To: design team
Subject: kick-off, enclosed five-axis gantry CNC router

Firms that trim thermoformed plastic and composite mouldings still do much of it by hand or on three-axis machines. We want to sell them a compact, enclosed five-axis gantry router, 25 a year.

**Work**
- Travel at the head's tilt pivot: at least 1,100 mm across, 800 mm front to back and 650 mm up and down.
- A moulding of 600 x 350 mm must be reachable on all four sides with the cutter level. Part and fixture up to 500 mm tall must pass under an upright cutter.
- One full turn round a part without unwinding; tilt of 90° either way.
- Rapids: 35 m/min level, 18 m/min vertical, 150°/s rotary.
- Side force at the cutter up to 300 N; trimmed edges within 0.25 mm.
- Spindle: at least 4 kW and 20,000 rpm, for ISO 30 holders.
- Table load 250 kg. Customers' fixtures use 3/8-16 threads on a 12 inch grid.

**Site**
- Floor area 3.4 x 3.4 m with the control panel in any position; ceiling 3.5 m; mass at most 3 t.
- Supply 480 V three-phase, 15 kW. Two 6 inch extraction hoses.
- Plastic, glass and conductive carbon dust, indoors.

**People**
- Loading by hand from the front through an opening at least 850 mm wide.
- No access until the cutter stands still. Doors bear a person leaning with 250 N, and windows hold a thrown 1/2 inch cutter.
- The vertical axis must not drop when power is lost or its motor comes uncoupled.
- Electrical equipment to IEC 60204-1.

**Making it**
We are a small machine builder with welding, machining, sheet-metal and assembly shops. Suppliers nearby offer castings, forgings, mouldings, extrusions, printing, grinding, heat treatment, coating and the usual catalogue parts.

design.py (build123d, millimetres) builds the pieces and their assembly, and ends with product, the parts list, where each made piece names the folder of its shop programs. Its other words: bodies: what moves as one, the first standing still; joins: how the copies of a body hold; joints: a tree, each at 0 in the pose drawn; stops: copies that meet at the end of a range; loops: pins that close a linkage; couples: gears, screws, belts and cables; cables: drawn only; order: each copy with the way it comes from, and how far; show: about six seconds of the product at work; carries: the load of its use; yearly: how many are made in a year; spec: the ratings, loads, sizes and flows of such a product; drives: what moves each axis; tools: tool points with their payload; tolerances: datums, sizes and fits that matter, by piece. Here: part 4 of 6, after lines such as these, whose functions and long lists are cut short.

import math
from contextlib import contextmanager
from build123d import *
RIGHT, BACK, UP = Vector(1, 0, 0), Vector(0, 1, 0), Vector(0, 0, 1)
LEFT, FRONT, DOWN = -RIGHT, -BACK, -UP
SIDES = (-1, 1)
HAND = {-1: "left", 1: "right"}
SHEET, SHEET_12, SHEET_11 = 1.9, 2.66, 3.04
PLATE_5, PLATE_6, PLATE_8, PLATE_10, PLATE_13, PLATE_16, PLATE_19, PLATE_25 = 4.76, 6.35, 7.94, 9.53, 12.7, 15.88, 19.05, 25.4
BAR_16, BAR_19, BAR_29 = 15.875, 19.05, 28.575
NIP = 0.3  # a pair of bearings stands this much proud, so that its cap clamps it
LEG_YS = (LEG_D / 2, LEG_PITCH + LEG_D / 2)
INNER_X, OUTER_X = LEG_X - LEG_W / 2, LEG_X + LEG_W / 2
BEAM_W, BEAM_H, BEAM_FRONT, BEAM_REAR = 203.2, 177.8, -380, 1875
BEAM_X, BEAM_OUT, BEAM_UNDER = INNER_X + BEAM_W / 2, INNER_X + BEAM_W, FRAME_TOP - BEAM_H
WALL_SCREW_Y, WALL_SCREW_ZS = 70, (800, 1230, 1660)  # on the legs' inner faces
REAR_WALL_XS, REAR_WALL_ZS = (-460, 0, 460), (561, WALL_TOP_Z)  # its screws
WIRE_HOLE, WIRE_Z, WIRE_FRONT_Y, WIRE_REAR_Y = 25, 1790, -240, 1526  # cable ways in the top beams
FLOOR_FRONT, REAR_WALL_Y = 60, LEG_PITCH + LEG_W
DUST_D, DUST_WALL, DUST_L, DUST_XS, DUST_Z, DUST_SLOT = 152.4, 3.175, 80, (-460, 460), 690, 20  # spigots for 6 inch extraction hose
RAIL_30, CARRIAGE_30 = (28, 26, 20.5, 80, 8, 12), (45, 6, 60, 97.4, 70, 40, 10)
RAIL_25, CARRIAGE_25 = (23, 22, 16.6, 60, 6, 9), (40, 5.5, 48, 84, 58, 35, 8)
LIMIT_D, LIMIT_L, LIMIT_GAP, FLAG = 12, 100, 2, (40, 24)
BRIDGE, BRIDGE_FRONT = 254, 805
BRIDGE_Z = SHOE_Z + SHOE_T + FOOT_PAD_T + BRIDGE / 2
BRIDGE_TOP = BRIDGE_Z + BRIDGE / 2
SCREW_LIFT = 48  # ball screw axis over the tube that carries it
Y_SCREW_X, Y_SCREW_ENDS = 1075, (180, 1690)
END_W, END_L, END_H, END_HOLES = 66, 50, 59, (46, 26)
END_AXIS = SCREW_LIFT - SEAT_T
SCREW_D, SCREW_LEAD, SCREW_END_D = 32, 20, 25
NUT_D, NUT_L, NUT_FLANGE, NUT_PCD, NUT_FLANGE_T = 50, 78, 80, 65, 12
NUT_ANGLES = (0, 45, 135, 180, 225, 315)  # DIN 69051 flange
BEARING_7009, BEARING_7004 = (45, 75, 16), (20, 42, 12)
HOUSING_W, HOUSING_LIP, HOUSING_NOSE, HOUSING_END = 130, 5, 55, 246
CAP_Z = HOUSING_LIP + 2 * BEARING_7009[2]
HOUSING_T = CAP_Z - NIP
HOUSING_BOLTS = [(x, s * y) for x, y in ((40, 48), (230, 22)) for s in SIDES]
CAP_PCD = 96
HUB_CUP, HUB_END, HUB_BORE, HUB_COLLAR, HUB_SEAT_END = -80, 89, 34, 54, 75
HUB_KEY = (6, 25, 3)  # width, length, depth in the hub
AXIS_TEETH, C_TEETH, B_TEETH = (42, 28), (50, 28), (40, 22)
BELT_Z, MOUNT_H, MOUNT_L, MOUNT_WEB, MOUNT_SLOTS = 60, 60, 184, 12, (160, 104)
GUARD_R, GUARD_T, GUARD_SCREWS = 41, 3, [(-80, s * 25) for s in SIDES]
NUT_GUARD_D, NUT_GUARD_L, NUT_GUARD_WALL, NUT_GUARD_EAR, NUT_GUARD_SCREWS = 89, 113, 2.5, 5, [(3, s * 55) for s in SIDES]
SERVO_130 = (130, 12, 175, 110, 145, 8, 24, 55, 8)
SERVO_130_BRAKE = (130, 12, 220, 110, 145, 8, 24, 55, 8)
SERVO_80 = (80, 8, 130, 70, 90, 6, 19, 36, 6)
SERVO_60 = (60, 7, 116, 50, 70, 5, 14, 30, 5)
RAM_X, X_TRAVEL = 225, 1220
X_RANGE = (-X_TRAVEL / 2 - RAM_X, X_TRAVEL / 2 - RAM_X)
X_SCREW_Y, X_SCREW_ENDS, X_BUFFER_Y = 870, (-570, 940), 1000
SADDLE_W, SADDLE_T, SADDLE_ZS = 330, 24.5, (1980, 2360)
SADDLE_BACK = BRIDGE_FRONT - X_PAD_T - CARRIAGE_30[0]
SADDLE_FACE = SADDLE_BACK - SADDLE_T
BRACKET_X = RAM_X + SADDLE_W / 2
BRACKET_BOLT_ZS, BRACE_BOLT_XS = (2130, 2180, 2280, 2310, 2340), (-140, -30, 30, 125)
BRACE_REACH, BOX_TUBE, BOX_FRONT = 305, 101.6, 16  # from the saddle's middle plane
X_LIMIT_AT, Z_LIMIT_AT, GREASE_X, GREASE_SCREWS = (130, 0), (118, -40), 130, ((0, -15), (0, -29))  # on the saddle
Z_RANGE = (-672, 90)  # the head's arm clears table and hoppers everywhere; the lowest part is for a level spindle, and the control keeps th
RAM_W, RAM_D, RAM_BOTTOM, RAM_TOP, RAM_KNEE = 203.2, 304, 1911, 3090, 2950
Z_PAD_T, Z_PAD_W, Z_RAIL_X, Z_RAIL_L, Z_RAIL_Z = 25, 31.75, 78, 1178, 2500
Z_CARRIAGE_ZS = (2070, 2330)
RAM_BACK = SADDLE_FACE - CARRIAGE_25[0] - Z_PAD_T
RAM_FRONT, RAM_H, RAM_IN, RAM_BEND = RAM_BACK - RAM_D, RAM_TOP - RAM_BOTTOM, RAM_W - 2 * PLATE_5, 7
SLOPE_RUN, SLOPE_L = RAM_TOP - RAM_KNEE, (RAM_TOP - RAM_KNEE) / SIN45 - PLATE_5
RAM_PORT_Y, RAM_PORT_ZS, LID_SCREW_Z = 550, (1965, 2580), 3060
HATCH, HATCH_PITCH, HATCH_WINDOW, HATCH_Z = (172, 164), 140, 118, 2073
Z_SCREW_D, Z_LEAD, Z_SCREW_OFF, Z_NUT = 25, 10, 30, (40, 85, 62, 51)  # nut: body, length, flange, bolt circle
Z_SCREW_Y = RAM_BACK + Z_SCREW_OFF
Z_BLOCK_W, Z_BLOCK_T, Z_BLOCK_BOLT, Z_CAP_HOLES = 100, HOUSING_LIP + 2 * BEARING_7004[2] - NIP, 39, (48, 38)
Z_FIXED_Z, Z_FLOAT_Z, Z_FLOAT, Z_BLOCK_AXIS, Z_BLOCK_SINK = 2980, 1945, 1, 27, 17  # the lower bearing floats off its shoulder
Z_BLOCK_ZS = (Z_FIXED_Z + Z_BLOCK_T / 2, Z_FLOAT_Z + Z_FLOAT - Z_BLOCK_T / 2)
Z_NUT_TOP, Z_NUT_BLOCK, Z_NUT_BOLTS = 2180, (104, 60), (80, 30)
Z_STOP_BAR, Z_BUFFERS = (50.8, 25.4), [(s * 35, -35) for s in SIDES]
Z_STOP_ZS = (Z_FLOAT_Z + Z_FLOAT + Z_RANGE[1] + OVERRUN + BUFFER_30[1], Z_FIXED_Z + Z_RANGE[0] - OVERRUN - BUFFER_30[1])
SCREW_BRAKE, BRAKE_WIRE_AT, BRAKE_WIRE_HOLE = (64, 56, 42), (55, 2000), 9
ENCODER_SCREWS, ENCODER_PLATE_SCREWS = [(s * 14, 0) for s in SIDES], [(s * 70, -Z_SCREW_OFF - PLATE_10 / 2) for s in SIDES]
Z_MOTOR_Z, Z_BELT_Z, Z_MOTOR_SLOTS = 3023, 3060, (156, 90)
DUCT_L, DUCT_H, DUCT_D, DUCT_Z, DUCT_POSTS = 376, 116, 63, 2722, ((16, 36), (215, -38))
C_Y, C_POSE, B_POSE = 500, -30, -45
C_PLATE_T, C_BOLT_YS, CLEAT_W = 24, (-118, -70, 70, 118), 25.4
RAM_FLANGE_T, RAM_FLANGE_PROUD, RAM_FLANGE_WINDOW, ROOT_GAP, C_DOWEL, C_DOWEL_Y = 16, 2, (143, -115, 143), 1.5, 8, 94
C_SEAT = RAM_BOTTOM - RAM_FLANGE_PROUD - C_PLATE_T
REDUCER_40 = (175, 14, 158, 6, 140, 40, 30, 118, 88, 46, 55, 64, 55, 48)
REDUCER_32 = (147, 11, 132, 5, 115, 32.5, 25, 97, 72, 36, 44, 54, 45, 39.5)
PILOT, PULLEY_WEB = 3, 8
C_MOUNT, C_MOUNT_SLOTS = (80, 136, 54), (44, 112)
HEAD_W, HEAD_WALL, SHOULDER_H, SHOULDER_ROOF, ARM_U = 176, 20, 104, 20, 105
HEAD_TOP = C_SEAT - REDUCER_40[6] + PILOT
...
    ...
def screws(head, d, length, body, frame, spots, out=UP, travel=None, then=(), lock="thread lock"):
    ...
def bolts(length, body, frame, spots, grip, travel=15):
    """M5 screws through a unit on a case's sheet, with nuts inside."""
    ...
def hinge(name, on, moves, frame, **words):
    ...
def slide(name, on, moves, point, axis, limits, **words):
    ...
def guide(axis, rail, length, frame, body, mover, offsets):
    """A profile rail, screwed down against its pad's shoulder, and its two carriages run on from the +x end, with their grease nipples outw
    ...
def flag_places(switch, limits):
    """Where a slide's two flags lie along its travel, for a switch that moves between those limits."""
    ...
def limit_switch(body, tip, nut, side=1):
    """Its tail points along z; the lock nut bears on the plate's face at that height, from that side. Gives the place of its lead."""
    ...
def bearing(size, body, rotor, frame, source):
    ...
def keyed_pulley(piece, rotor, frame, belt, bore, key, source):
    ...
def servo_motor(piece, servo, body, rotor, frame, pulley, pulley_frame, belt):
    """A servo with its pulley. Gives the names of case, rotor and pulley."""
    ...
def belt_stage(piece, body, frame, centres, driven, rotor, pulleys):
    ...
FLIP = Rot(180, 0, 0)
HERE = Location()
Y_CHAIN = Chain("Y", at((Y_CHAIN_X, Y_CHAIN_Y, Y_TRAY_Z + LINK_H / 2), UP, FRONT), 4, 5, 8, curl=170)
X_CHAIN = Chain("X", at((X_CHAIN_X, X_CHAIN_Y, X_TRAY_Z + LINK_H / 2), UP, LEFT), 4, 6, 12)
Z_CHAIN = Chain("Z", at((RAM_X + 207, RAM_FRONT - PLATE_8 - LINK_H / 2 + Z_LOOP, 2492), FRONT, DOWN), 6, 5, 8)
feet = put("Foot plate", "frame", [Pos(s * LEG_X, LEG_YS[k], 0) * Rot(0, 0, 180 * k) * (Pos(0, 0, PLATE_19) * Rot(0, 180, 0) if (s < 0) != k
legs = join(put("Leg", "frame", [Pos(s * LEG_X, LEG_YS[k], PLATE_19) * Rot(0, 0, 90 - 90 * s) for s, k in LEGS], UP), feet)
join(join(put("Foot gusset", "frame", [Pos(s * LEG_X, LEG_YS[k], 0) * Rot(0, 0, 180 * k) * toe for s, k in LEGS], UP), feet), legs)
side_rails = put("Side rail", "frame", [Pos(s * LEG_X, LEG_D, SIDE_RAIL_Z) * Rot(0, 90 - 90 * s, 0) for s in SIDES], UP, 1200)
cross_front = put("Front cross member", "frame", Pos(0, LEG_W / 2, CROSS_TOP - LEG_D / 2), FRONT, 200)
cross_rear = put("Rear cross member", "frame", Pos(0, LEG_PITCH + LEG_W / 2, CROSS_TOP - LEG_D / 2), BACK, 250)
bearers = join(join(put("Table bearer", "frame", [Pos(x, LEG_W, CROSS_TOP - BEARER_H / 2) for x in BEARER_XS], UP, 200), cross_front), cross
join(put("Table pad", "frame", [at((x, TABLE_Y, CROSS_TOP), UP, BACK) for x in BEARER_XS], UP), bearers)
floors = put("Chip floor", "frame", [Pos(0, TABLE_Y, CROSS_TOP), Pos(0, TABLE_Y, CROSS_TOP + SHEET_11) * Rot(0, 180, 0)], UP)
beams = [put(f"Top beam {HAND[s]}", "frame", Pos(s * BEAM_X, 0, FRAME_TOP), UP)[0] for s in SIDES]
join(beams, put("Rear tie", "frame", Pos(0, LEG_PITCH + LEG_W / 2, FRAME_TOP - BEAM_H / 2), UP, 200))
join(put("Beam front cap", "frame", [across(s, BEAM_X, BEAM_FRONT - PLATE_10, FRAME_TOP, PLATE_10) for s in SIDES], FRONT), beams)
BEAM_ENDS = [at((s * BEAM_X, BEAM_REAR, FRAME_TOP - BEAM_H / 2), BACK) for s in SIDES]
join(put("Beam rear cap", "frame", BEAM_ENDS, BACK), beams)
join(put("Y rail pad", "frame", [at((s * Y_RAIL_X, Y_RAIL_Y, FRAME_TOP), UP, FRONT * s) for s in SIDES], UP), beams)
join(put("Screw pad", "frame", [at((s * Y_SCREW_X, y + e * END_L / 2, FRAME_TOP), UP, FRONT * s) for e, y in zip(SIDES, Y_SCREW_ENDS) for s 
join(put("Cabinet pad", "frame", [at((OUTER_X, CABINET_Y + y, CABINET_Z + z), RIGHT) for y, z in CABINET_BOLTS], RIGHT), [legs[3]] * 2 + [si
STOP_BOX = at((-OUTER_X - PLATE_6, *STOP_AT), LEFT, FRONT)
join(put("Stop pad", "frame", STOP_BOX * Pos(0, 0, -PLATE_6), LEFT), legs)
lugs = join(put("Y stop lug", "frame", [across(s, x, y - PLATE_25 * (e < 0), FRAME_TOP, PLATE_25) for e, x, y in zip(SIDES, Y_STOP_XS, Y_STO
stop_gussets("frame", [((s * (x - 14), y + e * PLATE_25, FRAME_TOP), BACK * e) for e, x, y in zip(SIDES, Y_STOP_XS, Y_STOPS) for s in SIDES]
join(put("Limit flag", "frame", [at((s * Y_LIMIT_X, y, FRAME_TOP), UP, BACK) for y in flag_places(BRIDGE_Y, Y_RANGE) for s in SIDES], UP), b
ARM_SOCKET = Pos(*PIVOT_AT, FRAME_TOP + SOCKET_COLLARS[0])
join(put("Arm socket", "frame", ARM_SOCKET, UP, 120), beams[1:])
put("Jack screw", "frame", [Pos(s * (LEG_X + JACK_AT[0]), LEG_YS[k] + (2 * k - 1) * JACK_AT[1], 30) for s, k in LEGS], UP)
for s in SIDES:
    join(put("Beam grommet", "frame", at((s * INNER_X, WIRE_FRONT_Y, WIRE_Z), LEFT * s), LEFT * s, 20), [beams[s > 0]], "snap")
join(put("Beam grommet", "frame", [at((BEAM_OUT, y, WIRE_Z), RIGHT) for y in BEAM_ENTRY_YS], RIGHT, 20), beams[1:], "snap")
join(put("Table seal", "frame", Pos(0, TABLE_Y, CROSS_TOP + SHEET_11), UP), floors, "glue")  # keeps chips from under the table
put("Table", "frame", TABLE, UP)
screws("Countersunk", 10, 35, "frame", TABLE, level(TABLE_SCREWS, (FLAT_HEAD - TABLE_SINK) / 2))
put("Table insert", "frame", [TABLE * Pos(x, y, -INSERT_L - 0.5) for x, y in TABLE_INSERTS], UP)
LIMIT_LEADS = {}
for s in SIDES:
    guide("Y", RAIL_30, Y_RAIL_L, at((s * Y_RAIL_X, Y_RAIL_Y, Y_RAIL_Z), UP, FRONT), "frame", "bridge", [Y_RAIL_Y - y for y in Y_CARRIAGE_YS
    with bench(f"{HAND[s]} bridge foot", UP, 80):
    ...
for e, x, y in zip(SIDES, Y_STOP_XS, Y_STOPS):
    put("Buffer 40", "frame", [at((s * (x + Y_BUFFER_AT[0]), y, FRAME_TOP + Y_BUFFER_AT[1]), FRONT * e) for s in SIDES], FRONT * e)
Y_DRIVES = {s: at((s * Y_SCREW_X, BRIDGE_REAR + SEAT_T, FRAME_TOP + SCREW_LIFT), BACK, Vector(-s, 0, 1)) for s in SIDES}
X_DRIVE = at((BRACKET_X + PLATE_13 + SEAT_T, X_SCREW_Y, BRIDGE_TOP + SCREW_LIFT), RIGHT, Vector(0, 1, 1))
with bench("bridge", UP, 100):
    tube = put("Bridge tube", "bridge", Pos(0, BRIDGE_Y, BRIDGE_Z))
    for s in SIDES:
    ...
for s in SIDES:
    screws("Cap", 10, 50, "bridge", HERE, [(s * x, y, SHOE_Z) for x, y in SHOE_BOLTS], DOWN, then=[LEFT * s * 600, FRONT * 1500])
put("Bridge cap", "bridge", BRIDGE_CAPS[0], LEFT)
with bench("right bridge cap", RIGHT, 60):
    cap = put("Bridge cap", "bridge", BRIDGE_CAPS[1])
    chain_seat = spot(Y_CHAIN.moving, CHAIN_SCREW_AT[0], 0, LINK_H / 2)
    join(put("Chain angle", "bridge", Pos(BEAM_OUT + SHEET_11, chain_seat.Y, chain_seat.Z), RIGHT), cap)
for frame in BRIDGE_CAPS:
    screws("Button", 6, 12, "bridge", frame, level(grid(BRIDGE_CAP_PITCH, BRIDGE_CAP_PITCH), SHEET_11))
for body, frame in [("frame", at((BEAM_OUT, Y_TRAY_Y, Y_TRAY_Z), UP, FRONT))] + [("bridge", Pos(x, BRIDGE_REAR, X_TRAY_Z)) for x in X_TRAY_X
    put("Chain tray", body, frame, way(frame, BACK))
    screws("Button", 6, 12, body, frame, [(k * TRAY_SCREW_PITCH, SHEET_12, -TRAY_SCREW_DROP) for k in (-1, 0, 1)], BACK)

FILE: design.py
def spinning_nut_drive(name, axis, frame, base, body, ends):
    """A standing ball screw between its end blocks on base, and the turning nut with its motor on body. Gives the motor's two copies."""
    hub, rotor, along = f"{name} nut", f"{name} motor", way(frame)
    turns = pulley_turns(AXIS_TEETH, XY_CENTRES)
    spin, mount = frame * Rot(0, 0, turns[0]), frame * Pos(XY_CENTRES, 0, HOUSING_T)
    line = [frame.position + along * (end - frame.position.dot(along)) for end in ends]
    blocks = [at(p, along * e, UP.cross(along * e)) for e, p in zip(SIDES, line)]
    with bench(f"{name} drive", [along * (NUT_GUARD_L + 10), UP * 16, along * (frame.position.dot(along) - ends[0])]):
        put("Drive housing", body, frame)
        for k in range(2):
            bearing(7009, body, hub, frame * Pos(0, 0, HOUSING_LIP + k * BEARING_7009[2]), along)
        put("Bearing cap", body, frame * Pos(0, 0, CAP_Z), along)
        screws("Cap", 5, 16, body, frame, level(ring(CAP_PCD, 4), CAP_Z + PLATE_6))
        put("Nut hub", hub, spin, -along, 100)
        put("Hub key", hub, spin * at((HUB_R - HUB_KEY[2], 0, BELT_Z - 2), RIGHT, UP), way(spin, RIGHT), 12)
        wheel = put("Hub pulley", hub, spin * Pos(0, 0, BELT_Z), along)
        put("Lock nut M45", hub, spin * Pos(0, 0, HUB_SEAT_END), along)
        unit = step(lay(f"{axis} ball nut", hub, spin * Pos(0, 0, HUB_CUP)) + lay(f"{axis} ball screw", base, at(line[0], along, UP.cross(along))), -along, 900)
        screws("Cap", 8, 25, hub, spin, level([polar(NUT_PCD / 2, a) for a in NUT_ANGLES], HUB_CUP - NUT_FLANGE_T), DOWN)
        put("Nut guard", body, frame, -along, frame.position.dot(along) - ends[0] + 80)
        put("Wide washer M5", body, [frame * at(p, DOWN) for p in level(NUT_GUARD_SCREWS, -NUT_GUARD_EAR)], -along, NUT_GUARD_L)
        screws("Button", 5, 16, body, frame, level(NUT_GUARD_SCREWS, -NUT_GUARD_EAR - 1), DOWN)
    # These stay within reach: they are drawn tight last, with the slide run up to an end block, so that the nut centres itself on its screw
    screws("Cap", 10, 35, body, frame, level(HOUSING_BOLTS, HOUSING_T - 13), travel=55)
    with bench(f"{name} motor", along, 80):
        face = mount * Pos(0, 0, MOUNT_H) * FLIP * Rot(0, 0, -90)
        *motor, pinion = servo_motor("Axis servo", SERVO_130, body, rotor, face, "Motor pulley", frame * Pos(XY_CENTRES, 0, BELT_Z) * Rot(0, 0, turns[1]) * FLIP, 25)
        put("Motor mount", body, mount, -along, 80)
        screws("Cap", 8, 25, body, face, level(ring(SERVO_130[4], 4, 45), -SERVO_130[1]), DOWN)
    hinge(hub, body, hub, frame)
    COUPLES.append({"follows": hub, "drive": axis, "ratio": 360 / SCREW_LEAD, "between": unit, "unit": True})
    belt_stage("Axis belt", body, frame * Pos(0, 0, BELT_Z), XY_CENTRES, hub, rotor, [pinion, wheel[0]])
    put("Washer M8", body, [mount * Pos(p) for p in level(grid(*MOUNT_SLOTS), MOUNT_H)], along)
    screws("Cap", 8, 80, body, mount, level(grid(*MOUNT_SLOTS), MOUNT_H + 1.6))
    put("Belt guard", body, frame * Pos(0, 0, HOUSING_T + MOUNT_H), [along * 70, UP * 11.7 - way(frame, RIGHT) * 3.5, along * (ends[1] - frame.position.dot(along))])
    put("Wide washer M5", body, [mount * Pos(p) for p in level(GUARD_SCREWS, MOUNT_H + GUARD_T)], along)
    screws("Button", 5, 12, body, mount, level(GUARD_SCREWS, MOUNT_H + GUARD_T + 1))
    for block in blocks:
        put("Screw end block", base, block, way(block), 80)
        screws("Cap", 8, 70, base, block, [(x, END_H - END_AXIS, END_L / 2 + z) for x, z in grid(*END_HOLES)], BACK)
        put("Lock nut M25", base, block * Pos(0, 0, END_L), way(block))
        screws("Set", 8, 12, base, block, [(0, SCREW_FLAT + 12, END_L / 2)], BACK, 30)
    return motor


Y_MOTORS = [spinning_nut_drive(f"Y {HAND[s]}", "Y", Y_DRIVES[s], "frame", "bridge", Y_SCREW_ENDS) for s in SIDES]

# The ram, with its screw and the saddle
SADDLE = at((RAM_X, SADDLE_BACK, BRIDGE_Z), FRONT)
Z_BELT_FRAME = at((RAM_X, Z_SCREW_Y, Z_BELT_Z), UP, FRONT)
Z_TURNS = pulley_turns(AXIS_TEETH, Z_CENTRES)
Z_MOTOR_FRAME = Pos(RAM_X, Z_SCREW_Y - Z_CENTRES, Z_MOTOR_Z) * Rot(0, 0, 180)
SLOPE = at((RAM_X, RAM_FRONT + SLOPE_RUN, RAM_TOP), (0, -1, 1)) * Pos(0, -SLOPE_L / 2, 0)
DUCT = at((DUCT_LEFT, RAM_FRONT, DUCT_Z), FRONT)

with bench("Z slide", FRONT, 100):
    front = put("Ram front", "ram", Pos(RAM_X, RAM_FRONT, RAM_BOTTOM))
    shell = join(put("Ram side", "ram", [at((RAM_X + x, RAM_FRONT, RAM_BOTTOM), RIGHT) for x in (-RAM_W / 2, RAM_IN / 2)], BACK), front)
    join(put("Ram flange", "ram", Pos(RAM_X, C_Y, RAM_BOTTOM - RAM_FLANGE_PROUD), DOWN) * 2, shell)
    join(put("Motor cleat", "ram", [Z_MOTOR_FRAME * at((s * CLEAT_X, 0, -PLATE_19), UP, BACK) for s in SIDES], UP, 120), shell[::-1])
    join(put("Ram slope", "ram", SLOPE, way(SLOPE)), shell)
    back = join(put("Ram back", "ram", at((RAM_X, RAM_BACK, RAM_BOTTOM), FRONT), BACK) * 2, shell)
    join(put("Z rail pad", "ram", [at((RAM_X + s * Z_RAIL_X, RAM_BACK, Z_RAIL_Z), BACK, UP * s) for s in SIDES], BACK), back)
    join(put("Z block pad", "ram", [at((RAM_X, RAM_BACK, z), BACK) for z in Z_BLOCK_ZS], BACK), back)
    flags = flag_places(BRIDGE_Z + Z_LIMIT_AT[1], [-limit for limit in Z_RANGE[::-1]])
    join(put("Limit flag", "ram", [at((RAM_X + (RAM_W + FLAG[1]) / 2, RAM_BACK, z), FRONT, UP) for z in flags], RIGHT), shell[1:])
    join(put("Duct back", "ram", DUCT, FRONT), front)
    join(put("Ram grommet", "ram", at((RAM_X + BRAKE_WIRE_AT[0], RAM_BACK, BRAKE_WIRE_AT[1]), BACK), BACK), back, "snap")
    for s in SIDES:
        guide("Z", RAIL_25, Z_RAIL_L, at((RAM_X + s * Z_RAIL_X, RAM_BACK + Z_PAD_T, Z_RAIL_Z), BACK, DOWN), "ram", "saddle", [Z_RAIL_Z - z for z in Z_CARRIAGE_ZS])
    fixed, floating, nut = Pos(RAM_X, Z_SCREW_Y, Z_FIXED_Z), Pos(RAM_X, Z_SCREW_Y, Z_FLOAT_Z) * Rot(0, 180, 0), Pos(RAM_X, Z_SCREW_Y, Z_NUT_TOP)
    with bench("Z screw", BACK, 100):
        z_unit = step(lay("Z ball screw", "Z screw", Z_BELT_FRAME * Pos(0, 0, Z_SHOULDER - Z_BELT_Z) * Rot(0, 0, Z_TURNS[0])) + lay("Z ball nut", "saddle", nut * FLIP))
        put("Z nut block", "saddle", nut, DOWN, 400)
        screws("Cap", 6, 25, "saddle", nut, level([polar(Z_NUT[3] / 2, a) for a in NUT_ANGLES], NUT_FLANGE_T))
        for bar, travel in ((Pos(RAM_X, SADDLE_FACE, Z_STOP_ZS[0]), 240), (Pos(RAM_X, SADDLE_FACE, Z_STOP_ZS[1]) * Rot(0, 180, 0), 850)):
            put("Z stop bar", "saddle", bar, way(bar, DOWN), travel)
            put("Buffer 30", "saddle", [bar * at(p, DOWN) for p in level(Z_BUFFERS, 0)], way(bar, DOWN))
        for block, size, count in ((fixed, 7004, 2), (floating, 6004, 1)):
            put("Z bearing block", "ram", block * Pos(0, 0, (count - 2) * Z_FLOAT), way(block), 120)
            for k in range(count):
                bearing(size, "ram", "Z screw", block * Pos(0, 0, HOUSING_LIP + k * BEARING_7004[2]), way(block))
                STEPS[-1][-1]["travel"] = 110
            put("Lock nut M20", "Z screw", block * Pos(0, 0, HOUSING_LIP + count * BEARING_7004[2]), way(block), 100)
        put("Z bearing cap", "ram", fixed * Pos(0, 0, Z_BLOCK_T + NIP), UP, 100)
        screws("Cap", 5, 16, "ram", fixed, level(grid(*Z_CAP_HOLES), Z_BLOCK_T + NIP + PLATE_8))
        # A second brake, on the screw itself, holds the ram if the belt breaks or is slackened
        z_screw, z_brake = PLACES["Z ball screw"][0], floating * Pos(0, 0, Z_FLOAT_Z - SCREW_BRAKE_Z)
        put("Z screw key", "Z screw", z_screw * Z_KEY_SEATS[1], way(z_screw, RIGHT), 20)
        step(lay("Screw brake case", "ram", z_brake) + lay("Screw brake rotor", "Z screw", at(z_brake.position, DOWN, way(z_screw, RIGHT))), DOWN)
        screws("Cap", 5, 16, "ram", z_brake, level(grid(*Z_CAP_HOLES), 8), travel=55)
    for block in (fixed, floating * Pos(0, 0, -Z_FLOAT)):
        screws("Cap", 10, 50, "ram", block, [(s * Z_BLOCK_BOLT, Z_BLOCK_AXIS - Z_BLOCK_SINK, Z_BLOCK_T / 2) for s in SIDES], BACK, 70)
    put("Saddle", "saddle", SADDLE, BACK)
    screws("Cap", 6, 20, "saddle", SADDLE, [p for c in Z_CARRIAGES for p in level(grid(CARRIAGE_25[5], CARRIAGE_25[5], c), Z_SINK)], DOWN, 35)
    screws("Cap", 8, 30, "saddle", SADDLE, level(NUT_BLOCK_BOLTS + Z_STOP_BOLTS, 9), DOWN, 45)
    reach = SADDLE_FACE - RAM_BACK - LIMIT_GAP
    LIMIT_LEADS["Z"] = limit_switch("saddle", SADDLE * at((*Z_LIMIT_AT, SADDLE_T + reach), DOWN, BACK), reach, -1)
    reach = BRIDGE_FRONT - PLATE_6 - LIMIT_GAP - SADDLE_FACE
    LIMIT_LEADS["X"] = limit_switch("saddle", SADDLE * Pos(*X_LIMIT_AT, SADDLE_T - reach), reach)
    GREASE_BLOCK = SADDLE * Pos(*GREASE_AT, SADDLE_T)
    put("Grease block", "saddle", GREASE_BLOCK, FRONT)
    screws("Cap", 5, 25, "saddle", GREASE_BLOCK, level(GREASE_SCREWS, 17))
screws("Cap", 8, 25, "saddle", SADDLE, [p for c in X_CARRIAGES for p in level(grid(CARRIAGE_30[5], CARRIAGE_30[5], c), SADDLE_T - X_SINK)], travel=40)
slide("X", "bridge", "saddle", (RAM_X, BRIDGE_FRONT - 30, BRIDGE_Z), RIGHT, X_RANGE)
slide("Z", "saddle", "ram", (RAM_X, RAM_BACK + Z_PAD_T + 12, sum(Z_CARRIAGE_ZS) / 2), UP, Z_RANGE)

# The X drive
BRACE = Pos(RAM_X, SADDLE_BACK - SADDLE_T / 2, SADDLE_ZS[1])
with bench("saddle bracket", [RIGHT * 20, UP * 300]):
    bracket = put("Saddle bracket", "saddle", at((BRACKET_X, X_SCREW_Y, BRIDGE_TOP + SCREW_LIFT), RIGHT))
    brace = join(put("Saddle brace", "saddle", BRACE, LEFT), bracket)
    join(put("Bracket box", "saddle", BRACE * at(((SADDLE_W - BOX_TUBE) / 2, BOX_FRONT, PLATE_13 + BOX_TUBE / 2), BACK), LEFT, 120) * 2, bracket + brace)
    join(put("Drive pad", "saddle", X_DRIVE, RIGHT), bracket)
    for shelf in (X_CHAIN.moving * Pos(CHAIN_SCREW_AT[0], 0, LINK_H / 2) * FLIP, Z_CHAIN.fixed * Pos(-CHAIN_SCREW_AT[0], 0, -LINK_H / 2)):
        join(put("Chain shelf", "saddle", shelf, way(shelf)), bracket)
screws("Cap", 8, 25, "saddle", HERE, [(BRACKET_X + PLATE_13, SADDLE_BACK - SADDLE_T / 2, z) for z in BRACKET_BOLT_ZS], RIGHT)
screws("Cap", 8, 25, "saddle", BRACE, [(x, 0, PLATE_13) for x in BRACE_BOLT_XS])
X_MOTOR = spinning_nut_drive("X", "X", X_DRIVE, "bridge", "saddle", X_SCREW_ENDS)

# The Z motor hangs inside the ram's top
put("Z screw key", "Z screw", z_screw * Z_KEY_SEATS[0], [way(z_screw, RIGHT) * 6, UP * 80])
z_wheel = keyed_pulley("Z screw pulley", "Z screw", Z_BELT_FRAME * Rot(0, 0, Z_TURNS[0]), 25, 17, 5, UP)
with bench("Z motor", [UP * 100, BACK * 5, UP * 220]):
    *Z_MOTOR, pinion = servo_motor("Z servo", SERVO_130_BRAKE, "ram", "Z motor", Z_MOTOR_FRAME, "Motor pulley", Z_BELT_FRAME * Pos(Z_CENTRES, 0, 0) * Rot(0, 0, Z_TURNS[1]), 25)
    put("Z motor plate", "ram", Z_MOTOR_FRAME, UP, 80)
    screws("Cap", 8, 20, "ram", Z_MOTOR_FRAME, level(ring(SERVO_130[4], 4, 45), -SERVO_130[1]), DOWN)
screws("Cap", 8, 20, "ram", Z_MOTOR_FRAME, level(grid(2 * CLEAT_X, Z_MOTOR_SLOTS[1]), PLATE_8))
hinge("Z screw", "ram", "Z screw", Z_BELT_FRAME * Pos(0, 0, Z_SHOULDER - Z_BELT_Z))
COUPLES.append({"follows": "Z screw", "drive": "Z", "ratio": 360 / Z_LEAD, "between": z_unit, "unit": True})
belt_stage("Z belt", "ram", Z_BELT_FRAME, Z_CENTRES, "Z screw", "Z motor", [pinion, z_wheel])
# The screw has an encoder of its own: when it disagrees with the motor's, the belt has gone, and the screw's brake is set
ENCODER_AT = Pos(RAM_X, Z_SCREW_Y, RAM_TOP)
join(put("Encoder magnet", "Z screw", Pos(RAM_X, Z_SCREW_Y, Z_BELT_Z + 15), UP), z_unit[:1], "glue")
with bench("screw encoder", UP):
    put("Encoder plate", "ram", ENCODER_AT)
    put("Screw encoder", "ram", ENCODER_AT, DOWN)
    screws("Cap", 4, 12, "ram", ENCODER_AT, level(ENCODER_SCREWS, PLATE_5))
screws("Cap", 4, 12, "ram", ENCODER_AT, level(ENCODER_PLATE_SCREWS, PLATE_5))
put("Ram lid", "ram", Pos(RAM_X, RAM_PORT_Y, RAM_TOP), UP)
for s in SIDES:
    lid_screw = at((RAM_X + s * RAM_W / 2, RAM_PORT_Y, LID_SCREW_Z), RIGHT * s)
    put("Wide washer M5", "ram", lid_screw, RIGHT * s)
    screws("Button", 5, 12, "ram", lid_screw, [(0, 0, 1)])
    join(put("Hole plug", "ram", [at((RAM_X + s * RAM_W / 2, RAM_PORT_Y, z), RIGHT * s) for z in RAM_PORT_ZS], RIGHT * s, 20), [shell[s > 0]], "snap")


def reducer_stage(axis, reducer, frame, belt_frame, teeth, centres, body, mover, screw):
    """A strain wave reducer on its seat, with the pulley on its input. Gives the pulley's name."""
    quill, pulley = f"{axis} input", belt_frame * Rot(0, 0, pulley_turns(teeth, centres)[0])
    unit = step(lay(f"{axis} reducer housing", body, frame) + lay(f"{axis} reducer output", mover, frame * Rot(0, 0, 15 * (axis == "B")))
                + lay(f"{axis} reducer input", quill, at(frame.position, way(frame), way(pulley, RIGHT))), way(frame), 80)
    screws("Cap", reducer[3], screw, body, frame, level(ring(reducer[2], 12, 15), reducer[1]))
    wheel = put(f"{axis} input pulley", quill, pulley, way(pulley))
    screws("Cap", 4, 12, quill, at(spot(frame, 0, 0, -reducer[13] - PULLEY_WEB), way(pulley), way(pulley, RIGHT)), level(ring(reducer[12], 6), 0))
    hinge(quill, body, quill, belt_frame)
    COUPLES.append({"follows": quill, "drive": axis, "ratio": -100, "between": [unit[2], unit[1]], "unit": True})
    return wheel[0]


SWITCH_L, C_SWITCH_OUT, B_SWITCH_OUT = 40, 2, 3


def home_switch(body, frame, proud, wall):
    """Screwed in until it stands 1 off its flag, and locked."""
    put("Home switch", body, frame * Pos(0, 0, -proud), way(frame))
    put("Switch nut", body, frame * Pos(0, 0, wall), way(frame))


# The C unit goes into the ram from below
C_PLATE = Pos(RAM_X, C_Y, C_SEAT)
C_BELT_FRAME = C_PLATE * at((0, 0, REDUCER_40[13] - INPUT_RECESS + 10), UP, BACK)
C_MOUNT_FRAME = C_PLATE * at((0, C_CENTRES, C_PLATE_T), UP, BACK)
C_MOTOR_FRAME = C_MOUNT_FRAME * Pos(0, 0, C_MOUNT[2]) * FLIP
HEAD = Pos(RAM_X, C_Y, HEAD_TOP) * Rot(0, 0, C_POSE)
hinge("C", "ram", "head", C_PLATE, range=[-360 - C_POSE, 360 - C_POSE])
with bench("C unit", DOWN, 260):
    plate = put("C plate", "ram", C_PLATE)
    join(put("C plate dowel", "ram", [C_PLATE * Pos(x, y, C_PLATE_T - 14) for x, y in C_DOWELS], UP), plate, "press")
    c_wheel = reducer_stage("C", REDUCER_40, C_PLATE * FLIP, C_BELT_FRAME, C_TEETH, C_CENTRES, "ram", "head", 25)
    home_switch("ram", C_PLATE * Pos(*C_HOME_AT, 0), C_SWITCH_OUT, C_PLATE_T)
    with bench("C motor", UP, 80):
        pulley = C_BELT_FRAME * Pos(C_CENTRES, 0, 0) * Rot(0, 0, pulley_turns(C_TEETH, C_CENTRES)[1]) * FLIP
        *C_MOTOR, pinion = servo_motor("C servo", SERVO_80, "ram", "C motor", C_MOTOR_FRAME, "C motor pulley", pulley, 15)
        put("C motor mount", "ram", C_MOUNT_FRAME, DOWN, 80)
        screws("Cap", 6, 20, "ram", C_MOTOR_FRAME, level(ring(SERVO_80[4], 4, 45), -SERVO_80[1]), DOWN)
    belt_stage("C belt", "ram", C_BELT_FRAME, C_CENTRES, "C input", "C motor", [pinion, c_wheel])
    put("Washer M8", "ram", [C_MOUNT_FRAME * Pos(p) for p in level(grid(*C_MOUNT_SLOTS), C_MOUNT[2])], UP)
    screws("Cap", 8, 70, "ram", C_MOUNT_FRAME, level(grid(*C_MOUNT_SLOTS), C_MOUNT[2] + 1.6))
screws("Cap", 8, 30, "ram", C_PLATE, level(C_BOLTS, 9), DOWN, 80, [FRONT * 1100])

# The head
ARM = HEAD * at((ARM_U, 0, -B_DROP), RIGHT)
B_BELT_FRAME = ARM * Pos(0, 0, REDUCER_32[13] - INPUT_RECESS + 7) * Rot(0, 0, 90 - B_LEAN)
CRADLE = ARM * Pos(0, 0, CRADLE_U - ARM_U) * Rot(0, 0, B_POSE)
SPINDLE = HEAD * Pos(0, 0, -B_DROP) * Rot(B_POSE, 0, 0)
with bench("shoulder", DOWN, 150):
    shoulder = put("Head shoulder", "head", HEAD)
    join(put("Cable liner", "head", HEAD * Pos(0, 0, -LINER_SEAT), UP), shoulder, "press")
    join(put("C flag pin", "head", HEAD * Pos(*C_FLAG_AT, -11), UP), shoulder, "press")
    join(put("Outlet grommet", "head", HEAD * at((-HEAD_W / 2, 0, -OUTLET_DROP), LEFT), way(HEAD, LEFT)), shoulder, "snap")
    join(put("Arm dowel", "head", [ARM * Pos(s * HEAD_RIM, B_DROP - ARM_DOWEL_DROP, -10) for s in SIDES], way(ARM)), shoulder, "press")
screws("Cap", 6, 25, "head", HEAD, level(ring(REDUCER_40[8], 12), -SHOULDER_ROOF), DOWN, 120, [FRONT * 1100])
hinge("B", "head", "spindle", ARM, range=[-100 - B_POSE, 100 - B_POSE])
put("Head arm", "head", ARM, way(ARM))
screws("Cap", 8, 90, "head", ARM, [(s * HEAD_RIM, B_DROP - z, ARM_T - 9) for s in SIDES for z in ARM_BOLT_DROPS], travel=105)
b_wheel = reducer_stage("B", REDUCER_32, ARM * FLIP, B_BELT_FRAME, B_TEETH, B_CENTRES, "head", "spindle", 20)
B_STOP = ARM * at((0, B_STOP_Y, 0), DOWN, LEFT)
with bench("B stop", way(B_STOP)):
    put("B stop block", "head", B_STOP)
    for s in SIDES:
        put("Buffer 15", "head", B_STOP * at((s * B_STOP_BLOCK[0] / 2, 0, B_BUFFER_Z), RIGHT * s), way(B_STOP, RIGHT * s), 20)
screws("Cap", 8, 25, "head", B_STOP, level(B_STOP_SCREWS, BAR_19 - 9), travel=40)
home_switch("head", ARM * Pos(*B_HOME_AT, 0), B_SWITCH_OUT, ARM_FLOOR)
with bench("B motor", way(ARM), 200):
    pulley = B_BELT_FRAME * Pos(B_CENTRES, 0, 0) * Rot(0, 0, pulley_turns(B_TEETH, B_CENTRES)[1]) * FLIP
    *B_SERVO, pinion = servo_motor("B servo", SERVO_60, "head", "B motor", ARM * B_MOTOR, "B motor pulley", pulley, 9)
    put("B motor plate", "head", ARM * B_MOTOR, way(ARM))
    screws("Cap", 5, 12, "head", ARM * B_MOTOR, level(ring(SERVO_60[4], 4, 45), -SERVO_60[1]), DOWN)
screws("Cap", 6, 20, "head", ARM * B_MOTOR, level(B_PLATE_SLOTS, PLATE_5), travel=80, then=[FRONT * 1100])
belt_stage("B belt", "head", B_BELT_FRAME, B_CENTRES, "B input", "B motor", [pinion, b_wheel])
put("Arm cover", "head", ARM * Pos(0, 0, ARM_T), way(ARM))
screws("Cap", 5, 25, "head", ARM, level(ARM_COVER_SCREWS, ARM_T + ARM_COVER_T - 14), travel=45)
put("Shoulder cover", "head", HEAD * Pos(0, 0, -SHOULDER_H), [DOWN * 30, way(HEAD, LEFT) * 250, FRONT * 1200])
screws("Button", 5, 12, "head", HEAD, level(SHOULDER_SCREWS, -SHOULDER_H - 4), DOWN, then=[way(HEAD, LEFT) * 250, FRONT * 1200])
with bench("spindle saddle", way(ARM, DOWN), 60):
    cradle = put("Spindle saddle", "spindle", CRADLE)
    join(put("B stop pin", "spindle", [CRADLE * Pos(x, y, 1) for x, y in B_STOP_PINS], way(ARM)), cradle, "press")
    join(put("Spindle dowel", "spindle", [CRADLE * Pos(x, y, -8) for x, y in SPINDLE_DOWELS], way(ARM, DOWN)), cradle, "press")
screws("Cap", 5, 16, "spindle", CRADLE, level(ring(REDUCER_32[8], 12), 6), DOWN, 30)
SPINDLE_UNIT = step(lay("Spindle case", "spindle", SPINDLE) + lay("Spindle shaft", "tool", SPINDLE) + lay("Spindle hood", "spindle", SPINDLE)
                    + lay("Drawbar gripper", "tool", SPINDLE), [way(ARM, DOWN) * 250, FRONT * 1200])
screws("Cap", 8, 25, "spindle", CRADLE, level(SPINDLE_BOLTS, -12), DOWN)
with bench("tool", way(SPINDLE, DOWN), 80):
    join(SPINDLE_UNIT[3:], put("Tool holder", "tool", SPINDLE), "clamp")
    jaws = put("Collet", "tool", SPINDLE, way(SPINDLE, DOWN))
    put("Collet nut", "tool", SPINDLE, way(SPINDLE, DOWN))
    join(jaws, put("Cutter", "tool", SPINDLE, way(SPINDLE, DOWN)), "clamp")  # the nut closes the collet by its cone, with no screw across a slit
hinge("spindle", "spindle", "tool", SPINDLE)

# Energy chains, duct and hatches
Y_CHAIN.fit("frame", "bridge")
X_CHAIN.fit("bridge", "saddle")
Z_CHAIN.fit("saddle", "ram")
put("Duct post", "ram", [DUCT * Pos(x, y, PLATE_8) for x, y in DUCT_POSTS], FRONT)
put("Duct cover", "ram", DUCT * Pos(0, 0, PLATE_8), FRONT, 80)
screws("Cap", 6, 70, "ram", DUCT, level(DUCT_POSTS, PLATE_8 + DUCT_D))
for piece, body, frame in (("Top hatch", "ram", SLOPE), ("Front hatch", "ram", at((RAM_X, RAM_FRONT, HATCH_Z), FRONT)),
                           *[("Beam hatch", "frame", end * Pos(0, 0, PLATE_5)) for end in BEAM_ENDS]):
    put(piece, body, frame, way(frame))
    screws("Button", 5, 8, body, frame, level(grid(HATCH_PITCH, HATCH_PITCH), SHEET))


def case_face(top, height, depth):
    return top * at((0, -depth / 2, -height / 2), FRONT)


def case(name, body, top, height, depth):
    """A folded shell with its top and bottom TIG welded in."""
    shell = put(f"{name} shell", body, case_face(top, height, depth))
    ends = put(f"{name} top", body, top, UP) + put(f"{name} bottom", body, top * Pos(0, 0, -height) * Rot(0, 180, 0), DOWN)
    return shell + join(ends, shell)


def cover_screws(body, frame, height, xs):
    screws("Button", 5, 8, body, frame, [(x, s * (height / 2 - LIP_SCREW), SHEET) for x in xs for s in SIDES])


STAR_T = 0.7


def earth_ring(lug):
    """A ring terminal on a serrated washer, which bites into the masked, bare steel."""
    put("Serrated washer", "frame", lug, way(lug), 20)
    put("Ring terminal", "frame", lug * Pos(0, 0, STAR_T), way(lug), 20)


def earth_stud(lug, grip, length):
    """A screw from outside, and a ring terminal under a locking nut inside; no thread lock, which would insulate."""
    screws("Cap", 6, length, "frame", lug, [(0, 0, -grip)], DOWN, lock=None)
    earth_ring(lug)
    put("Nut M6", "frame", lug * Pos(0, 0, STAR_T + LUG_T) * Rot(0, 0, 30), way(lug), 20)


# The cabinet
CABINET_X = OUTER_X + PLATE_13
CABINET = at((CABINET_X + CABINET_D / 2, CABINET_Y, CABINET_Z + CABINET_H / 2), UP, FRONT)
GEAR = at((CABINET_X + SHEET + PLATE_GAP + PLATE_5, CABINET_Y, CABINET_Z), RIGHT)
CABINET_SIDES = {s: at((CABINET_X + CABINET_D / 2, CABINET_Y + s * CABINET_W / 2, CABINET_Z), BACK * s, LEFT * s) for s in SIDES}
ISOLATOR = CABINET_SIDES[-1] * Pos(GLAND_OUT, -ISOLATOR_Z, 0)
ENTRY = CABINET * Pos(-ENTRY_AT[0], ENTRY_AT[1] - CABINET_D / 2, 0)
GLAND = CABINET * Pos(0, 0, -CABINET_H) * Rot(0, 180, 0) * Pos(GLAND_X, GLAND_OUT, 0)
AIR_VALVE = CABINET_SIDES[-1] * Pos(*AIR_AT, 0)
CABINET_COVER = CABINET * at((0, CABINET_D / 2, -CABINET_H / 2), BACK)
HINGES = [CABINET_COVER * at((-CABINET_W / 2 - HINGE_PIN[0], y, -HINGE_PIN[1]), FRONT) for y in HINGE_YS]
HINGE_SEATS = [pin * at((HINGE_PIN[0], -HINGE_REACH[1], -z), LEFT) for pin in HINGES for z in HINGE_HOLES]
EARTH_STUD = Vector(ENTRY.position.X, CABINET_Y + EARTH_X, ENTRY.position.Z)
LUGS = {"case": at(EARTH_STUD + DOWN * PLATE_5, DOWN, LEFT), "top": at(EARTH_STUD, UP, LEFT), "frame": at((BEAM_OUT, EARTH_STUD.Y, WIRE_Z), RIGHT, DOWN),
        "cover": at((CABINET_X + CABINET_D + SEAL_GAP, CABINET_Y - EARTH_X, CABINET_Z + EARTH_COVER_Z), LEFT, DOWN)}
earth_ring(LUGS["frame"])
screws("Cap", 6, 12, "frame", LUGS["frame"], [(0, 0, STAR_T + LUG_T)], lock=None)
with bench("cabinet", RIGHT, 100):
    shell = case("Cabinet", "frame", CABINET, CABINET_H, CABINET_D)[:1]
    join(put("Weld nut", "frame", [place * at((0, 0, -SHEET), DOWN) for place in HINGE_SEATS], FRONT), shell)
    join(put("Weld nut", "frame", [CABINET_COVER * at(p, DOWN, BACK) for p in level(COVER_SCREWS, -SHEET)], BACK), shell)
    put("Washer M10", "frame", [GEAR * Pos(x, y, -PLATE_5 - PLATE_GAP) for x, y in (*CABINET_BOLTS, CORNER_BOLT)], RIGHT, 420)
    put("Mounting plate", "frame", GEAR * Pos(0, 0, -PLATE_5), RIGHT, 420)
    screws("Cap", 10, 20, "frame", GEAR, [(*CORNER_BOLT, 0)])
    put("Nut M10", "frame", GEAR * at((*CORNER_BOLT, -PLATE_5 - PLATE_GAP - SHEET), DOWN), LEFT, 20)
    put("Entry grommet", "frame", ENTRY, UP)
    put("Cable entry", "frame", ENTRY, UP)
    screws("Button", 5, 16, "frame", ENTRY, level(grid(*ENTRY_HOLES), 9))
    earth_ring(LUGS["top"])
    earth_stud(LUGS["case"], PLATE_5 + STAR_T + LUG_T, 20)
    put("Supply gland", "frame", GLAND, DOWN)
    put("Gland nut", "frame", GLAND * at((0, 0, -PLATE_5), DOWN), [UP * 50, RIGHT * 120])
    put("Air valve", "frame", AIR_VALVE, FRONT)
    bolts(16, "frame", AIR_VALVE, AIR_SCREWS, 5)
    put("Cabinet cooler", "frame", CABINET_SIDES[1], BACK)
    bolts(16, "frame", CABINET_SIDES[1], grid(*COOLER_HOLES), 5, 60)
    put("Braking resistor", "frame", CABINET_SIDES[-1] * Pos(0, RESISTOR_Z, 0), FRONT)
    bolts(16, "frame", CABINET_SIDES[-1], [(0, RESISTOR_Z + s * (RESISTOR[1] / 2 + EAR)) for s in SIDES], 5)
    put("Isolator", "frame", ISOLATOR, BACK)
    put("Isolator knob", "frame", ISOLATOR, FRONT)
screws("Cap", 10, 20, "frame", GEAR, level(CABINET_BOLTS, 0))
for piece, (size, places) in SWITCHGEAR.items():
    put(piece, "frame", [GEAR * Pos(x, y, 0) for x, y in places], RIGHT, 420)
    screws("Button", 5, 10, "frame", GEAR, [(x, y + s * (size[1] / 2 + EAR), 5) for x, y in places for s in SIDES])
put("Board standoff", "frame", [GEAR * Pos(x, y, 0) for x, y in grid(*BOARD_HOLES, BOARD_AT)], RIGHT, 420)
put("Brake board", "frame", GEAR * Pos(*BOARD_AT, STANDOFF), RIGHT, 420)
screws("Cap", 3, 6, "frame", GEAR, level(grid(*BOARD_HOLES, BOARD_AT), STANDOFF + BOARD_T))
with bench("cabinet cover", RIGHT):
    cover = put("Cabinet cover", "frame", CABINET_COVER)
    join(put("Cabinet gasket", "frame", CABINET_COVER * Pos(0, 0, SEAL_GAP - SEAL_T), LEFT), cover, "glue")
    join(put("Cover spacer", "frame", [CABINET_COVER * Pos(x, y, 0) for x, y in COVER_SCREWS], LEFT), cover, "glue")  # they stop the door with its gasket squeezed by a third
    earth_stud(LUGS["cover"], SHEET, 12)
    for pin in HINGES:
        step(lay("Hinge foot", "frame", pin) + lay("Hinge leaf", "frame", pin), BACK, 80)
        bolts(16, "frame", pin * at((0, HINGE_FACE, 0), BACK), [(HINGE_REACH[0], -z) for z in HINGE_HOLES], 5)
screws("Button", 5, 12, "frame", HERE, [spot(place, 0, 0, 5) for place in HINGE_SEATS], BACK)
screws("Cap", 5, 16, "frame", CABINET_COVER, level(COVER_SCREWS, SEAL_GAP + SHEET), lock="nylon patch")


def glaze(kind, wall, frame, width):
    """A pane on its sealing tape inside the wall, bolted through; the nuts lock themselves, as thread lock would crack it."""
    tape = join(put(f"{kind} tape", "frame", frame, way(frame)), wall, "glue")
    join(put(f"{kind} pane", "frame", frame * Pos(0, 0, TAPE_T), way(frame)), tape, "glue")
    screws("Button", 6, 20, "frame", frame, level(pane_bolts(width), -SHEET), DOWN, lock=None)
    for piece, z in (("Panel washer", 0), ("Nut M6", 1.6)):
        put(piece, "frame", [frame * Pos(x, y, TAPE_T + PANE_T + z) for x, y in pane_bolts(width)], way(frame), 15)


# Walls and wings
LOCKS, LOCK_UNITS = {s: at((s * LOCK_X, LOCK_Y, LOCK_Z), RIGHT * s, FRONT) for s in SIDES}, {}
with bench("rear wall", BACK, 350):
    wall = put("Rear wall", "frame", Pos(0, REAR_WALL_Y, REAR_WALL_FOOT))
    join(put("Dust spigot", "frame", [at((x, REAR_WALL_Y + SHEET, DUST_Z), BACK) for x in DUST_XS], BACK), wall)

screws("Button", 6, 12, "frame", HERE, [(x, REAR_WALL_Y + SHEET, z) for x in REAR_WALL_XS for z in REAR_WALL_ZS], BACK)
for s in SIDES:
    inward, wall_x = LEFT * s, s * (INNER_X - SHEET)
    screws("Button", 6, 12, "frame", HERE, [(wall_x, LEG_YS[1] + WALL_SCREW_Y, z) for z in WALL_SCREW_ZS], inward)
    with bench(f"{HAND[s]} wall", inward):
        wall = put("Side wall", "frame", at((min(wall_x, s * INNER_X), 0, WALL_FOOT), RIGHT))
        glaze("Side", wall, at((wall_x, SIDE_WINDOW_Y, WINDOW_Z), inward), SIDE_WINDOW_W)
    screws("Button", 6, 12, "frame", HERE, [(wall_x, y, z) for y, z in SIDE_WALL_SCREWS], inward, 60)
    with bench(f"{HAND[s]} wing", [inward * 5, UP * 45, inward * 420, FRONT * 500]):
        wing = put(f"Wing {HAND[s]}", "frame", Pos(s * INNER_X, BEAM_FRONT, WING_KNEE))
        glaze("Wing", wing, at((wall_x, WING_SIDE_WINDOW, WINDOW_Z), inward), WING_WINDOW_W)
        glaze("Wing", wing, at((s * (INNER_X - WING_FRONT_WINDOW), BEAM_FRONT + SHEET, WINDOW_Z), BACK), WING_WINDOW_W)
    screws("Button", 6, 12, "frame", HERE, [(wall_x, LEG_YS[0] - WALL_SCREW_Y, z) for z in WALL_SCREW_ZS], inward)
    lock, bolt = LOCKS[s], f"{HAND[s]} lock"
    LOCK_UNITS[s] = step(lay("Guard lock", "frame", lock) + lay("Lock bolt", bolt, lock * LOCK_BOLT), inward)
    screws("Button", 5, 12, "frame", lock, [(0, e * LOCK_PITCH / 2, SHEET) for e in SIDES])
    slide(bolt, "frame", bolt, (lock * LOCK_BOLT).position, BACK, (0, LOCK_STROKE))  # its spring shoots it, and its solenoid draws it back
step(lay("Stop box base", "frame", STOP_BOX) + lay("Stop box cover", "frame", STOP_BOX) + lay("Stop box knob", "frame", STOP_BOX * Pos(0, 0, 55)), LEFT)
screws("Cap", 5, 16, "frame", STOP_BOX, level(STOP_SCREWS, 11), travel=70, lock="nylon patch")  # liquid thread lock would crack the box

# Tracks and doors
LOWER_TRACK = at((0, -TRACK, LOWER_TRACK_Z), BACK)
UPPER_TRACKS = {s: Pos(s * sum(UPPER_TRACK_XS) / 2, DOOR_Y, UPPER_TRACK_Z) for s in SIDES}
put("Lower track", "frame", LOWER_TRACK, FRONT)
screws("Button", 6, 16, "frame", LOWER_TRACK, [(x, 0, TRACK - TRACK_FLOOR) for x in LOWER_TRACK_SCREWS], DOWN, 70)
for s in SIDES:
    put(f"Upper track {HAND[s]}", "frame", UPPER_TRACKS[s], FRONT)
    seats = [Vector(s * x, BEAM_FRONT + SHEET * (x < INNER_X), TRACK_SCREW_Z) for x in TRACK_SCREW_XS]
    put("Panel washer", "frame", [at(point, BACK) for point in seats], BACK, 20)
    screws("Cap", 6, 25, "frame", HERE, [point + BACK * 1.6 for point in seats], BACK)


def door_frame(body, frame, side, posts, bars, glazed=False):
    """Bars between two posts, drawn up by a screw at each end."""
    inner, outer = (side * x for x in STILE_XS)
    put(posts[0], body, frame * Pos(inner, 0, 0))
    for piece, z in bars:
        put(piece, body, frame * Pos(side * DOOR_X, 0, z), RIGHT * side)
    if glazed:
        light = at((side * DOOR_X, DOOR_Y, sum(DOOR_RAIL_ZS[1:]) / 2), FRONT)
        with bench(f"{body} pane", RIGHT * side, DOOR_W):
            put("Door pane", body, light * Pos(0, 0, -PANE_T / 2))
            put("Glazing gasket", body, light, in_place="wound")  # a strip, pushed onto the pane's edge all round
    put(posts[1], body, frame * Pos(outer, 0, 0), RIGHT * side)
    for x, out in ((inner, -side), (outer, side)):
        screws("Cap", 8, 45, body, frame, [(x + out * (PROFILE / 2 - SLOT_DEPTH), 0, z) for _, z in bars], RIGHT * out, 60)


def door_roller(body, frame):
    put("Roller spacer", body, frame, way(frame))
    put("Door roller", body, frame * Pos(0, 0, SPACER_L), way(frame))  # the screw clamps only its inner ring, and the tyre turns
    screws("Cap", 8, 60, body, frame, [(0, 0, SPACER_L + ROLLER_W)])


for s in SIDES:
    door, upright, xs = f"{HAND[s]} door", Pos(0, DOOR_Y, DOOR_KNEE), [s * x for x in STILE_XS]
    with bench(door, RIGHT * s, 1300, aside={LOCK_UNITS[s][1]: BACK * LOCK_STROKE}):
        door_frame(door, upright, s, ("Inner stile", "Outer stile"), [(p, z - DOOR_KNEE) for p, z in zip(("Panel bar", "Glazing bar", "Glazing bar"), DOOR_RAIL_ZS)], True)
        with bench(f"{door} skirt", DOWN, 60):
            door_frame(door, STRUT, s, ("Door strut", "Door strut"), [("Panel bar", -STRUT_RAIL)])
        for x, out in zip(xs, (s, -s)):
            strap = upright * at((x + out * (PROFILE + PLATE_5) / 2 - PLATE_5 / 2, 0, 0), RIGHT)
            put("Knee strap", door, strap, RIGHT * out)
            screws("Cap", 8, 30, door, strap, level(KNEE_SCREWS, PLATE_5 * (out > 0)), UP * out)
        put("Door panel", door, upright * Pos(s * DOOR_X, -PROFILE / 2, -PROFILE / 2 * KNEE_SLANT), FRONT)
        for frame, bar in ((upright, DOOR_RAIL_ZS[0] - DOOR_KNEE), (STRUT, -STRUT_RAIL)):
            put("Panel washer", door, [frame * at((s * DOOR_X + x, -PROFILE / 2 - PANEL_T, bar), FRONT) for x in PANEL_SCREW_XS], way(frame, FRONT))
            screws("Button", 6, 30, door, frame, [(s * DOOR_X + x, -PROFILE / 2 - PANEL_T - 1.6, bar) for x in PANEL_SCREW_XS], FRONT)
        put("Roller block", door, [STRUT * Pos(x, 0, 0) for x in xs], way(STRUT, BACK))
        screws("Cap", 6, 40, door, STRUT, [(x, PROFILE / 2 + ROLLER_BLOCK[1] - 18, -z) for x in xs for z in ROLLER_BLOCK_HOLES], BACK, 65)
        for x in xs:
            door_roller(door, at(ROLLER_SEAT + RIGHT * x, BACK))
        door_roller(door, Pos(xs[1], DOOR_Y, DOOR_TOP))
        handle, keeper = at((xs[0], DOOR_Y - PROFILE / 2, HANDLE_Z), FRONT, UP), at((xs[0], DOOR_Y + PROFILE / 2, KEEPER_Z), BACK, LEFT * s)
        put("Door handle", door, handle, FRONT)
        screws("Button", 6, 30, door, handle, [(e * HANDLE_PITCH / 2, 0, 3) for e in SIDES], travel=80)
        put("Door keeper", door, keeper, BACK)
        screws("Button", 6, 30, door, keeper, [(0, e * STILE_PITCH / 2, SHEET_11) for e in SIDES])
        put("Lock tongue", door, LOCKS[s], RIGHT * s)
        screws("Button", 6, 30, door, LOCKS[s], level(TONGUE_SCREWS, TONGUE_FOOT + TONGUE[0]))
    slide(door, "frame", door, (s * DOOR_X, -TRACK + 12, LOWER_TRACK_Z), RIGHT * s, (0, DOOR_TRAVEL), after={f"{HAND[s]} lock": LOCK_STROKE})
for name, track, half in (("lower", LOWER_TRACK, LOWER_TRACK_X), *[(HAND[s], UPPER_TRACKS[s], (UPPER_TRACK_XS[1] - UPPER_TRACK_XS[0]) / 2) for s in SIDES]):
    for e in SIDES:
        end = track * at((e * half, 0, 0), RIGHT * e, BACK * e)
        with bench(f"{name} track {HAND[e]} stop", RIGHT * e, 30):
            put("Track cap", "frame", end)
            put("Door bumper", "frame", end * at((*BUMPER_AT, 0), DOWN), LEFT * e)
        screws("Button", 5, 16, "frame", end, level(TRACK_CAP_HOLES, TRACK_CAP_T))

# The console on its arm
SWING = ARM_SOCKET * Pos(0, 0, WASHER_T + PIN_COLLAR) * Rot(0, 0, ARM_TURN)
CONSOLE_SOCKET = Pos(spot(SWING, 0, -ARM_REACH, -DROP_L - PIN_COLLAR - WASHER_T)) * Rot(0, 0, CONSOLE_TURN)
CONSOLE = CONSOLE_SOCKET * Pos(0, 0, -SOCKET_COLLARS[1])
CONSOLE_FACE = case_face(CONSOLE, CONSOLE_H, CONSOLE_D)
PANEL, CONSOLE_STOP = (CONSOLE_FACE * Pos(*on_face(p), 0) for p in (CONTROL_AT, CONSOLE_STOP_AT))
PENDANT, PLUG = CONSOLE_FACE * Pos(*on_face((226, -290)), 0), CONSOLE_FACE * at(PLUG_SEAT, RIGHT, DOWN)
put("Swivel washer", "console arm", ARM_SOCKET, UP)
pivots = [ARM_SOCKET * Pos(0, 0, WASHER_T) * Rot(0, 0, -ARM_BIAS), CONSOLE_SOCKET * Pos(0, 0, WASHER_T)]
with bench("console arm", UP, 140):
    arm = put("Console arm", "console arm", SWING)
    join(put("Arm nose cap", "console arm", SWING * at((0, -ARM_REACH - ARM_NOSE, ARM_TUBE / 2), FRONT), way(SWING, FRONT)), arm)
    join(put("Arm tail cap", "console arm", SWING * at((0, ARM_TAIL - ARM_TUBE / 2, ARM_TUBE / 2), (0, 1, 1)), UP), arm)
    drop = join(put("Drop tube", "console arm", SWING * Pos(0, -ARM_REACH, -DROP_L), DOWN), arm)
    PINS = join(put("Swivel pin", "console arm", pivots, DOWN), arm + drop)
    join(put("Swivel dowel", "console arm", [pivot * Pos(-SWIVEL_R, 0, -7) for pivot in pivots], DOWN), PINS, "press")
ARM_CLAMP = put("Arm clamping lever", "frame", ARM_SOCKET * at((PIN_GROOVES[0][0] + 25, 0, WASHER_T - PIN_GROOVE), RIGHT, BACK), RIGHT)
put("Swivel washer", "console arm", CONSOLE_SOCKET, DOWN, 130)
with bench("console", DOWN, 140):
    console = case("Console", "console", CONSOLE, CONSOLE_H, CONSOLE_D)
    join(put("Console socket", "console", CONSOLE_SOCKET, UP), console[1:])
    control = put("Control panel", "console", PANEL, way(PANEL), 80)
    bonded = join(put("Control screen", "console", PANEL, way(PANEL)) + put("Control keypad", "console", PANEL, way(PANEL)), control, "glue")
    join(put("Control knob", "console", [PANEL * Pos(x, y, 9) for x, y in KNOBS], way(PANEL)), bonded[1:], "press")
    bolts(16, "console", PANEL, grid(*CONTROL_HOLES), 8)
    put("Console stop contacts", "console", CONSOLE_STOP, way(PANEL, DOWN), 200)
    put("Console stop knob", "console", CONSOLE_STOP, way(PANEL))
    put("Pendant plug", "console", PLUG, way(PLUG))
    bolts(16, "console", PLUG, [(0, s * PLUG_PITCH / 2) for s in SIDES], 5)
put("Swivel washer", "console arm", CONSOLE_SOCKET * Pos(0, 0, -SOCKET_L - WASHER_T), DOWN, 20)
put("Lock nut M30", "console arm", CONSOLE_SOCKET * at((0, 0, -SOCKET_L - WASHER_T), DOWN), DOWN, 20)
CONSOLE_CLAMP = put("Clamping lever", "console", CONSOLE_SOCKET * at((PIN_GROOVES[0][0] + 25, 0, WASHER_T - PIN_GROOVE), RIGHT, FRONT), way(CONSOLE, RIGHT))
CONSOLE_BACK = CONSOLE * at((0, CONSOLE_D / 2, -CONSOLE_H / 2), BACK)
put("Console back", "console", CONSOLE_BACK, way(CONSOLE_BACK))
cover_screws("console", CONSOLE_BACK, CONSOLE_H, (-CONSOLE_SCREW_X, CONSOLE_SCREW_X))
join(step(lay("Pendant", "console", PENDANT) + lay("Pendant handwheel", "console", PENDANT * Pos(0, -62, 50)), way(PANEL))[:1], console, "magnet")
hinge("console arm", "frame", "console arm", ARM_SOCKET, range=[ARM_BIAS - SWIVEL, ARM_BIAS + SWIVEL], holds_by=[ARM_CLAMP[0], PINS[0]])
hinge("console", "console arm", "console", CONSOLE_SOCKET, range=[-SWIVEL, SWIVEL], holds_by=[CONSOLE_CLAMP[0], PINS[1]])


# ---------------------------------------------------------------- cables and hoses

CABLES, ENTRY_WAYS = [], []
BEND = 3.3  # radius, in diameters
SLACK_R, SLACK_H = 48, 460


def run(d, body, frame, *corners):
    """Straight lengths from corner to corner, joined by bends."""
    points = [spot(frame, corner) for corner in corners]
    ways = [(b - a).normalized() for a, b in zip(points, points[1:])]
    stations = [(points[0], ways[0])]
    for corner, before, after in zip(points[1:], ways, ways[1:]):
        reach = BEND * d * math.tan(math.radians(before.get_angle(after) / 2))
        stations += [(corner - before * reach, before), (corner + after * reach, after)]
    return [[body, point, heading] for point, heading in stations + [(points[-1], ways[-1])]]


def cable(d, stations, finish="black rubber"):
    CABLES.append({"d": d, "finish": finish, "through": stations})


def terminal(module, edge, depth, shift=0, copy=0):
    """On the top (1) or the bottom (-1) of a module, in the mounting plate's coordinates."""
    size, places = SWITCHGEAR[module]
    return Vector(places[copy][0] + shift, places[copy][1] + edge * size[1] / 2, depth)


def header(name):
    return Vector(BOARD_AT[0] + BOARD_HEADERS[name][0], BOARD_AT[1] + BOARD_HEADERS[name][1], STANDOFF + BOARD_T)


def out_of_cabinet(d, start, height, behind):
    x = ENTRY_AT[0] + behind
    ENTRY_WAYS.append((d, (-behind, spot(GEAR, start).X - ENTRY.position.X)))
    return run(d, "frame", GEAR, start, (start.X, height, start.Z), (x, height, start.Z), (x, CABINET_H / 2 + 12, start.Z))


LAYER, ENTRY_DEPTH = 8, Y_CHAIN_X - GEAR.position.X
Y_END, X_END, Z_START, Z_END = Y_CHAIN.moving.position, X_CHAIN.moving.position, Z_CHAIN.fixed.position, Z_CHAIN.moving.position
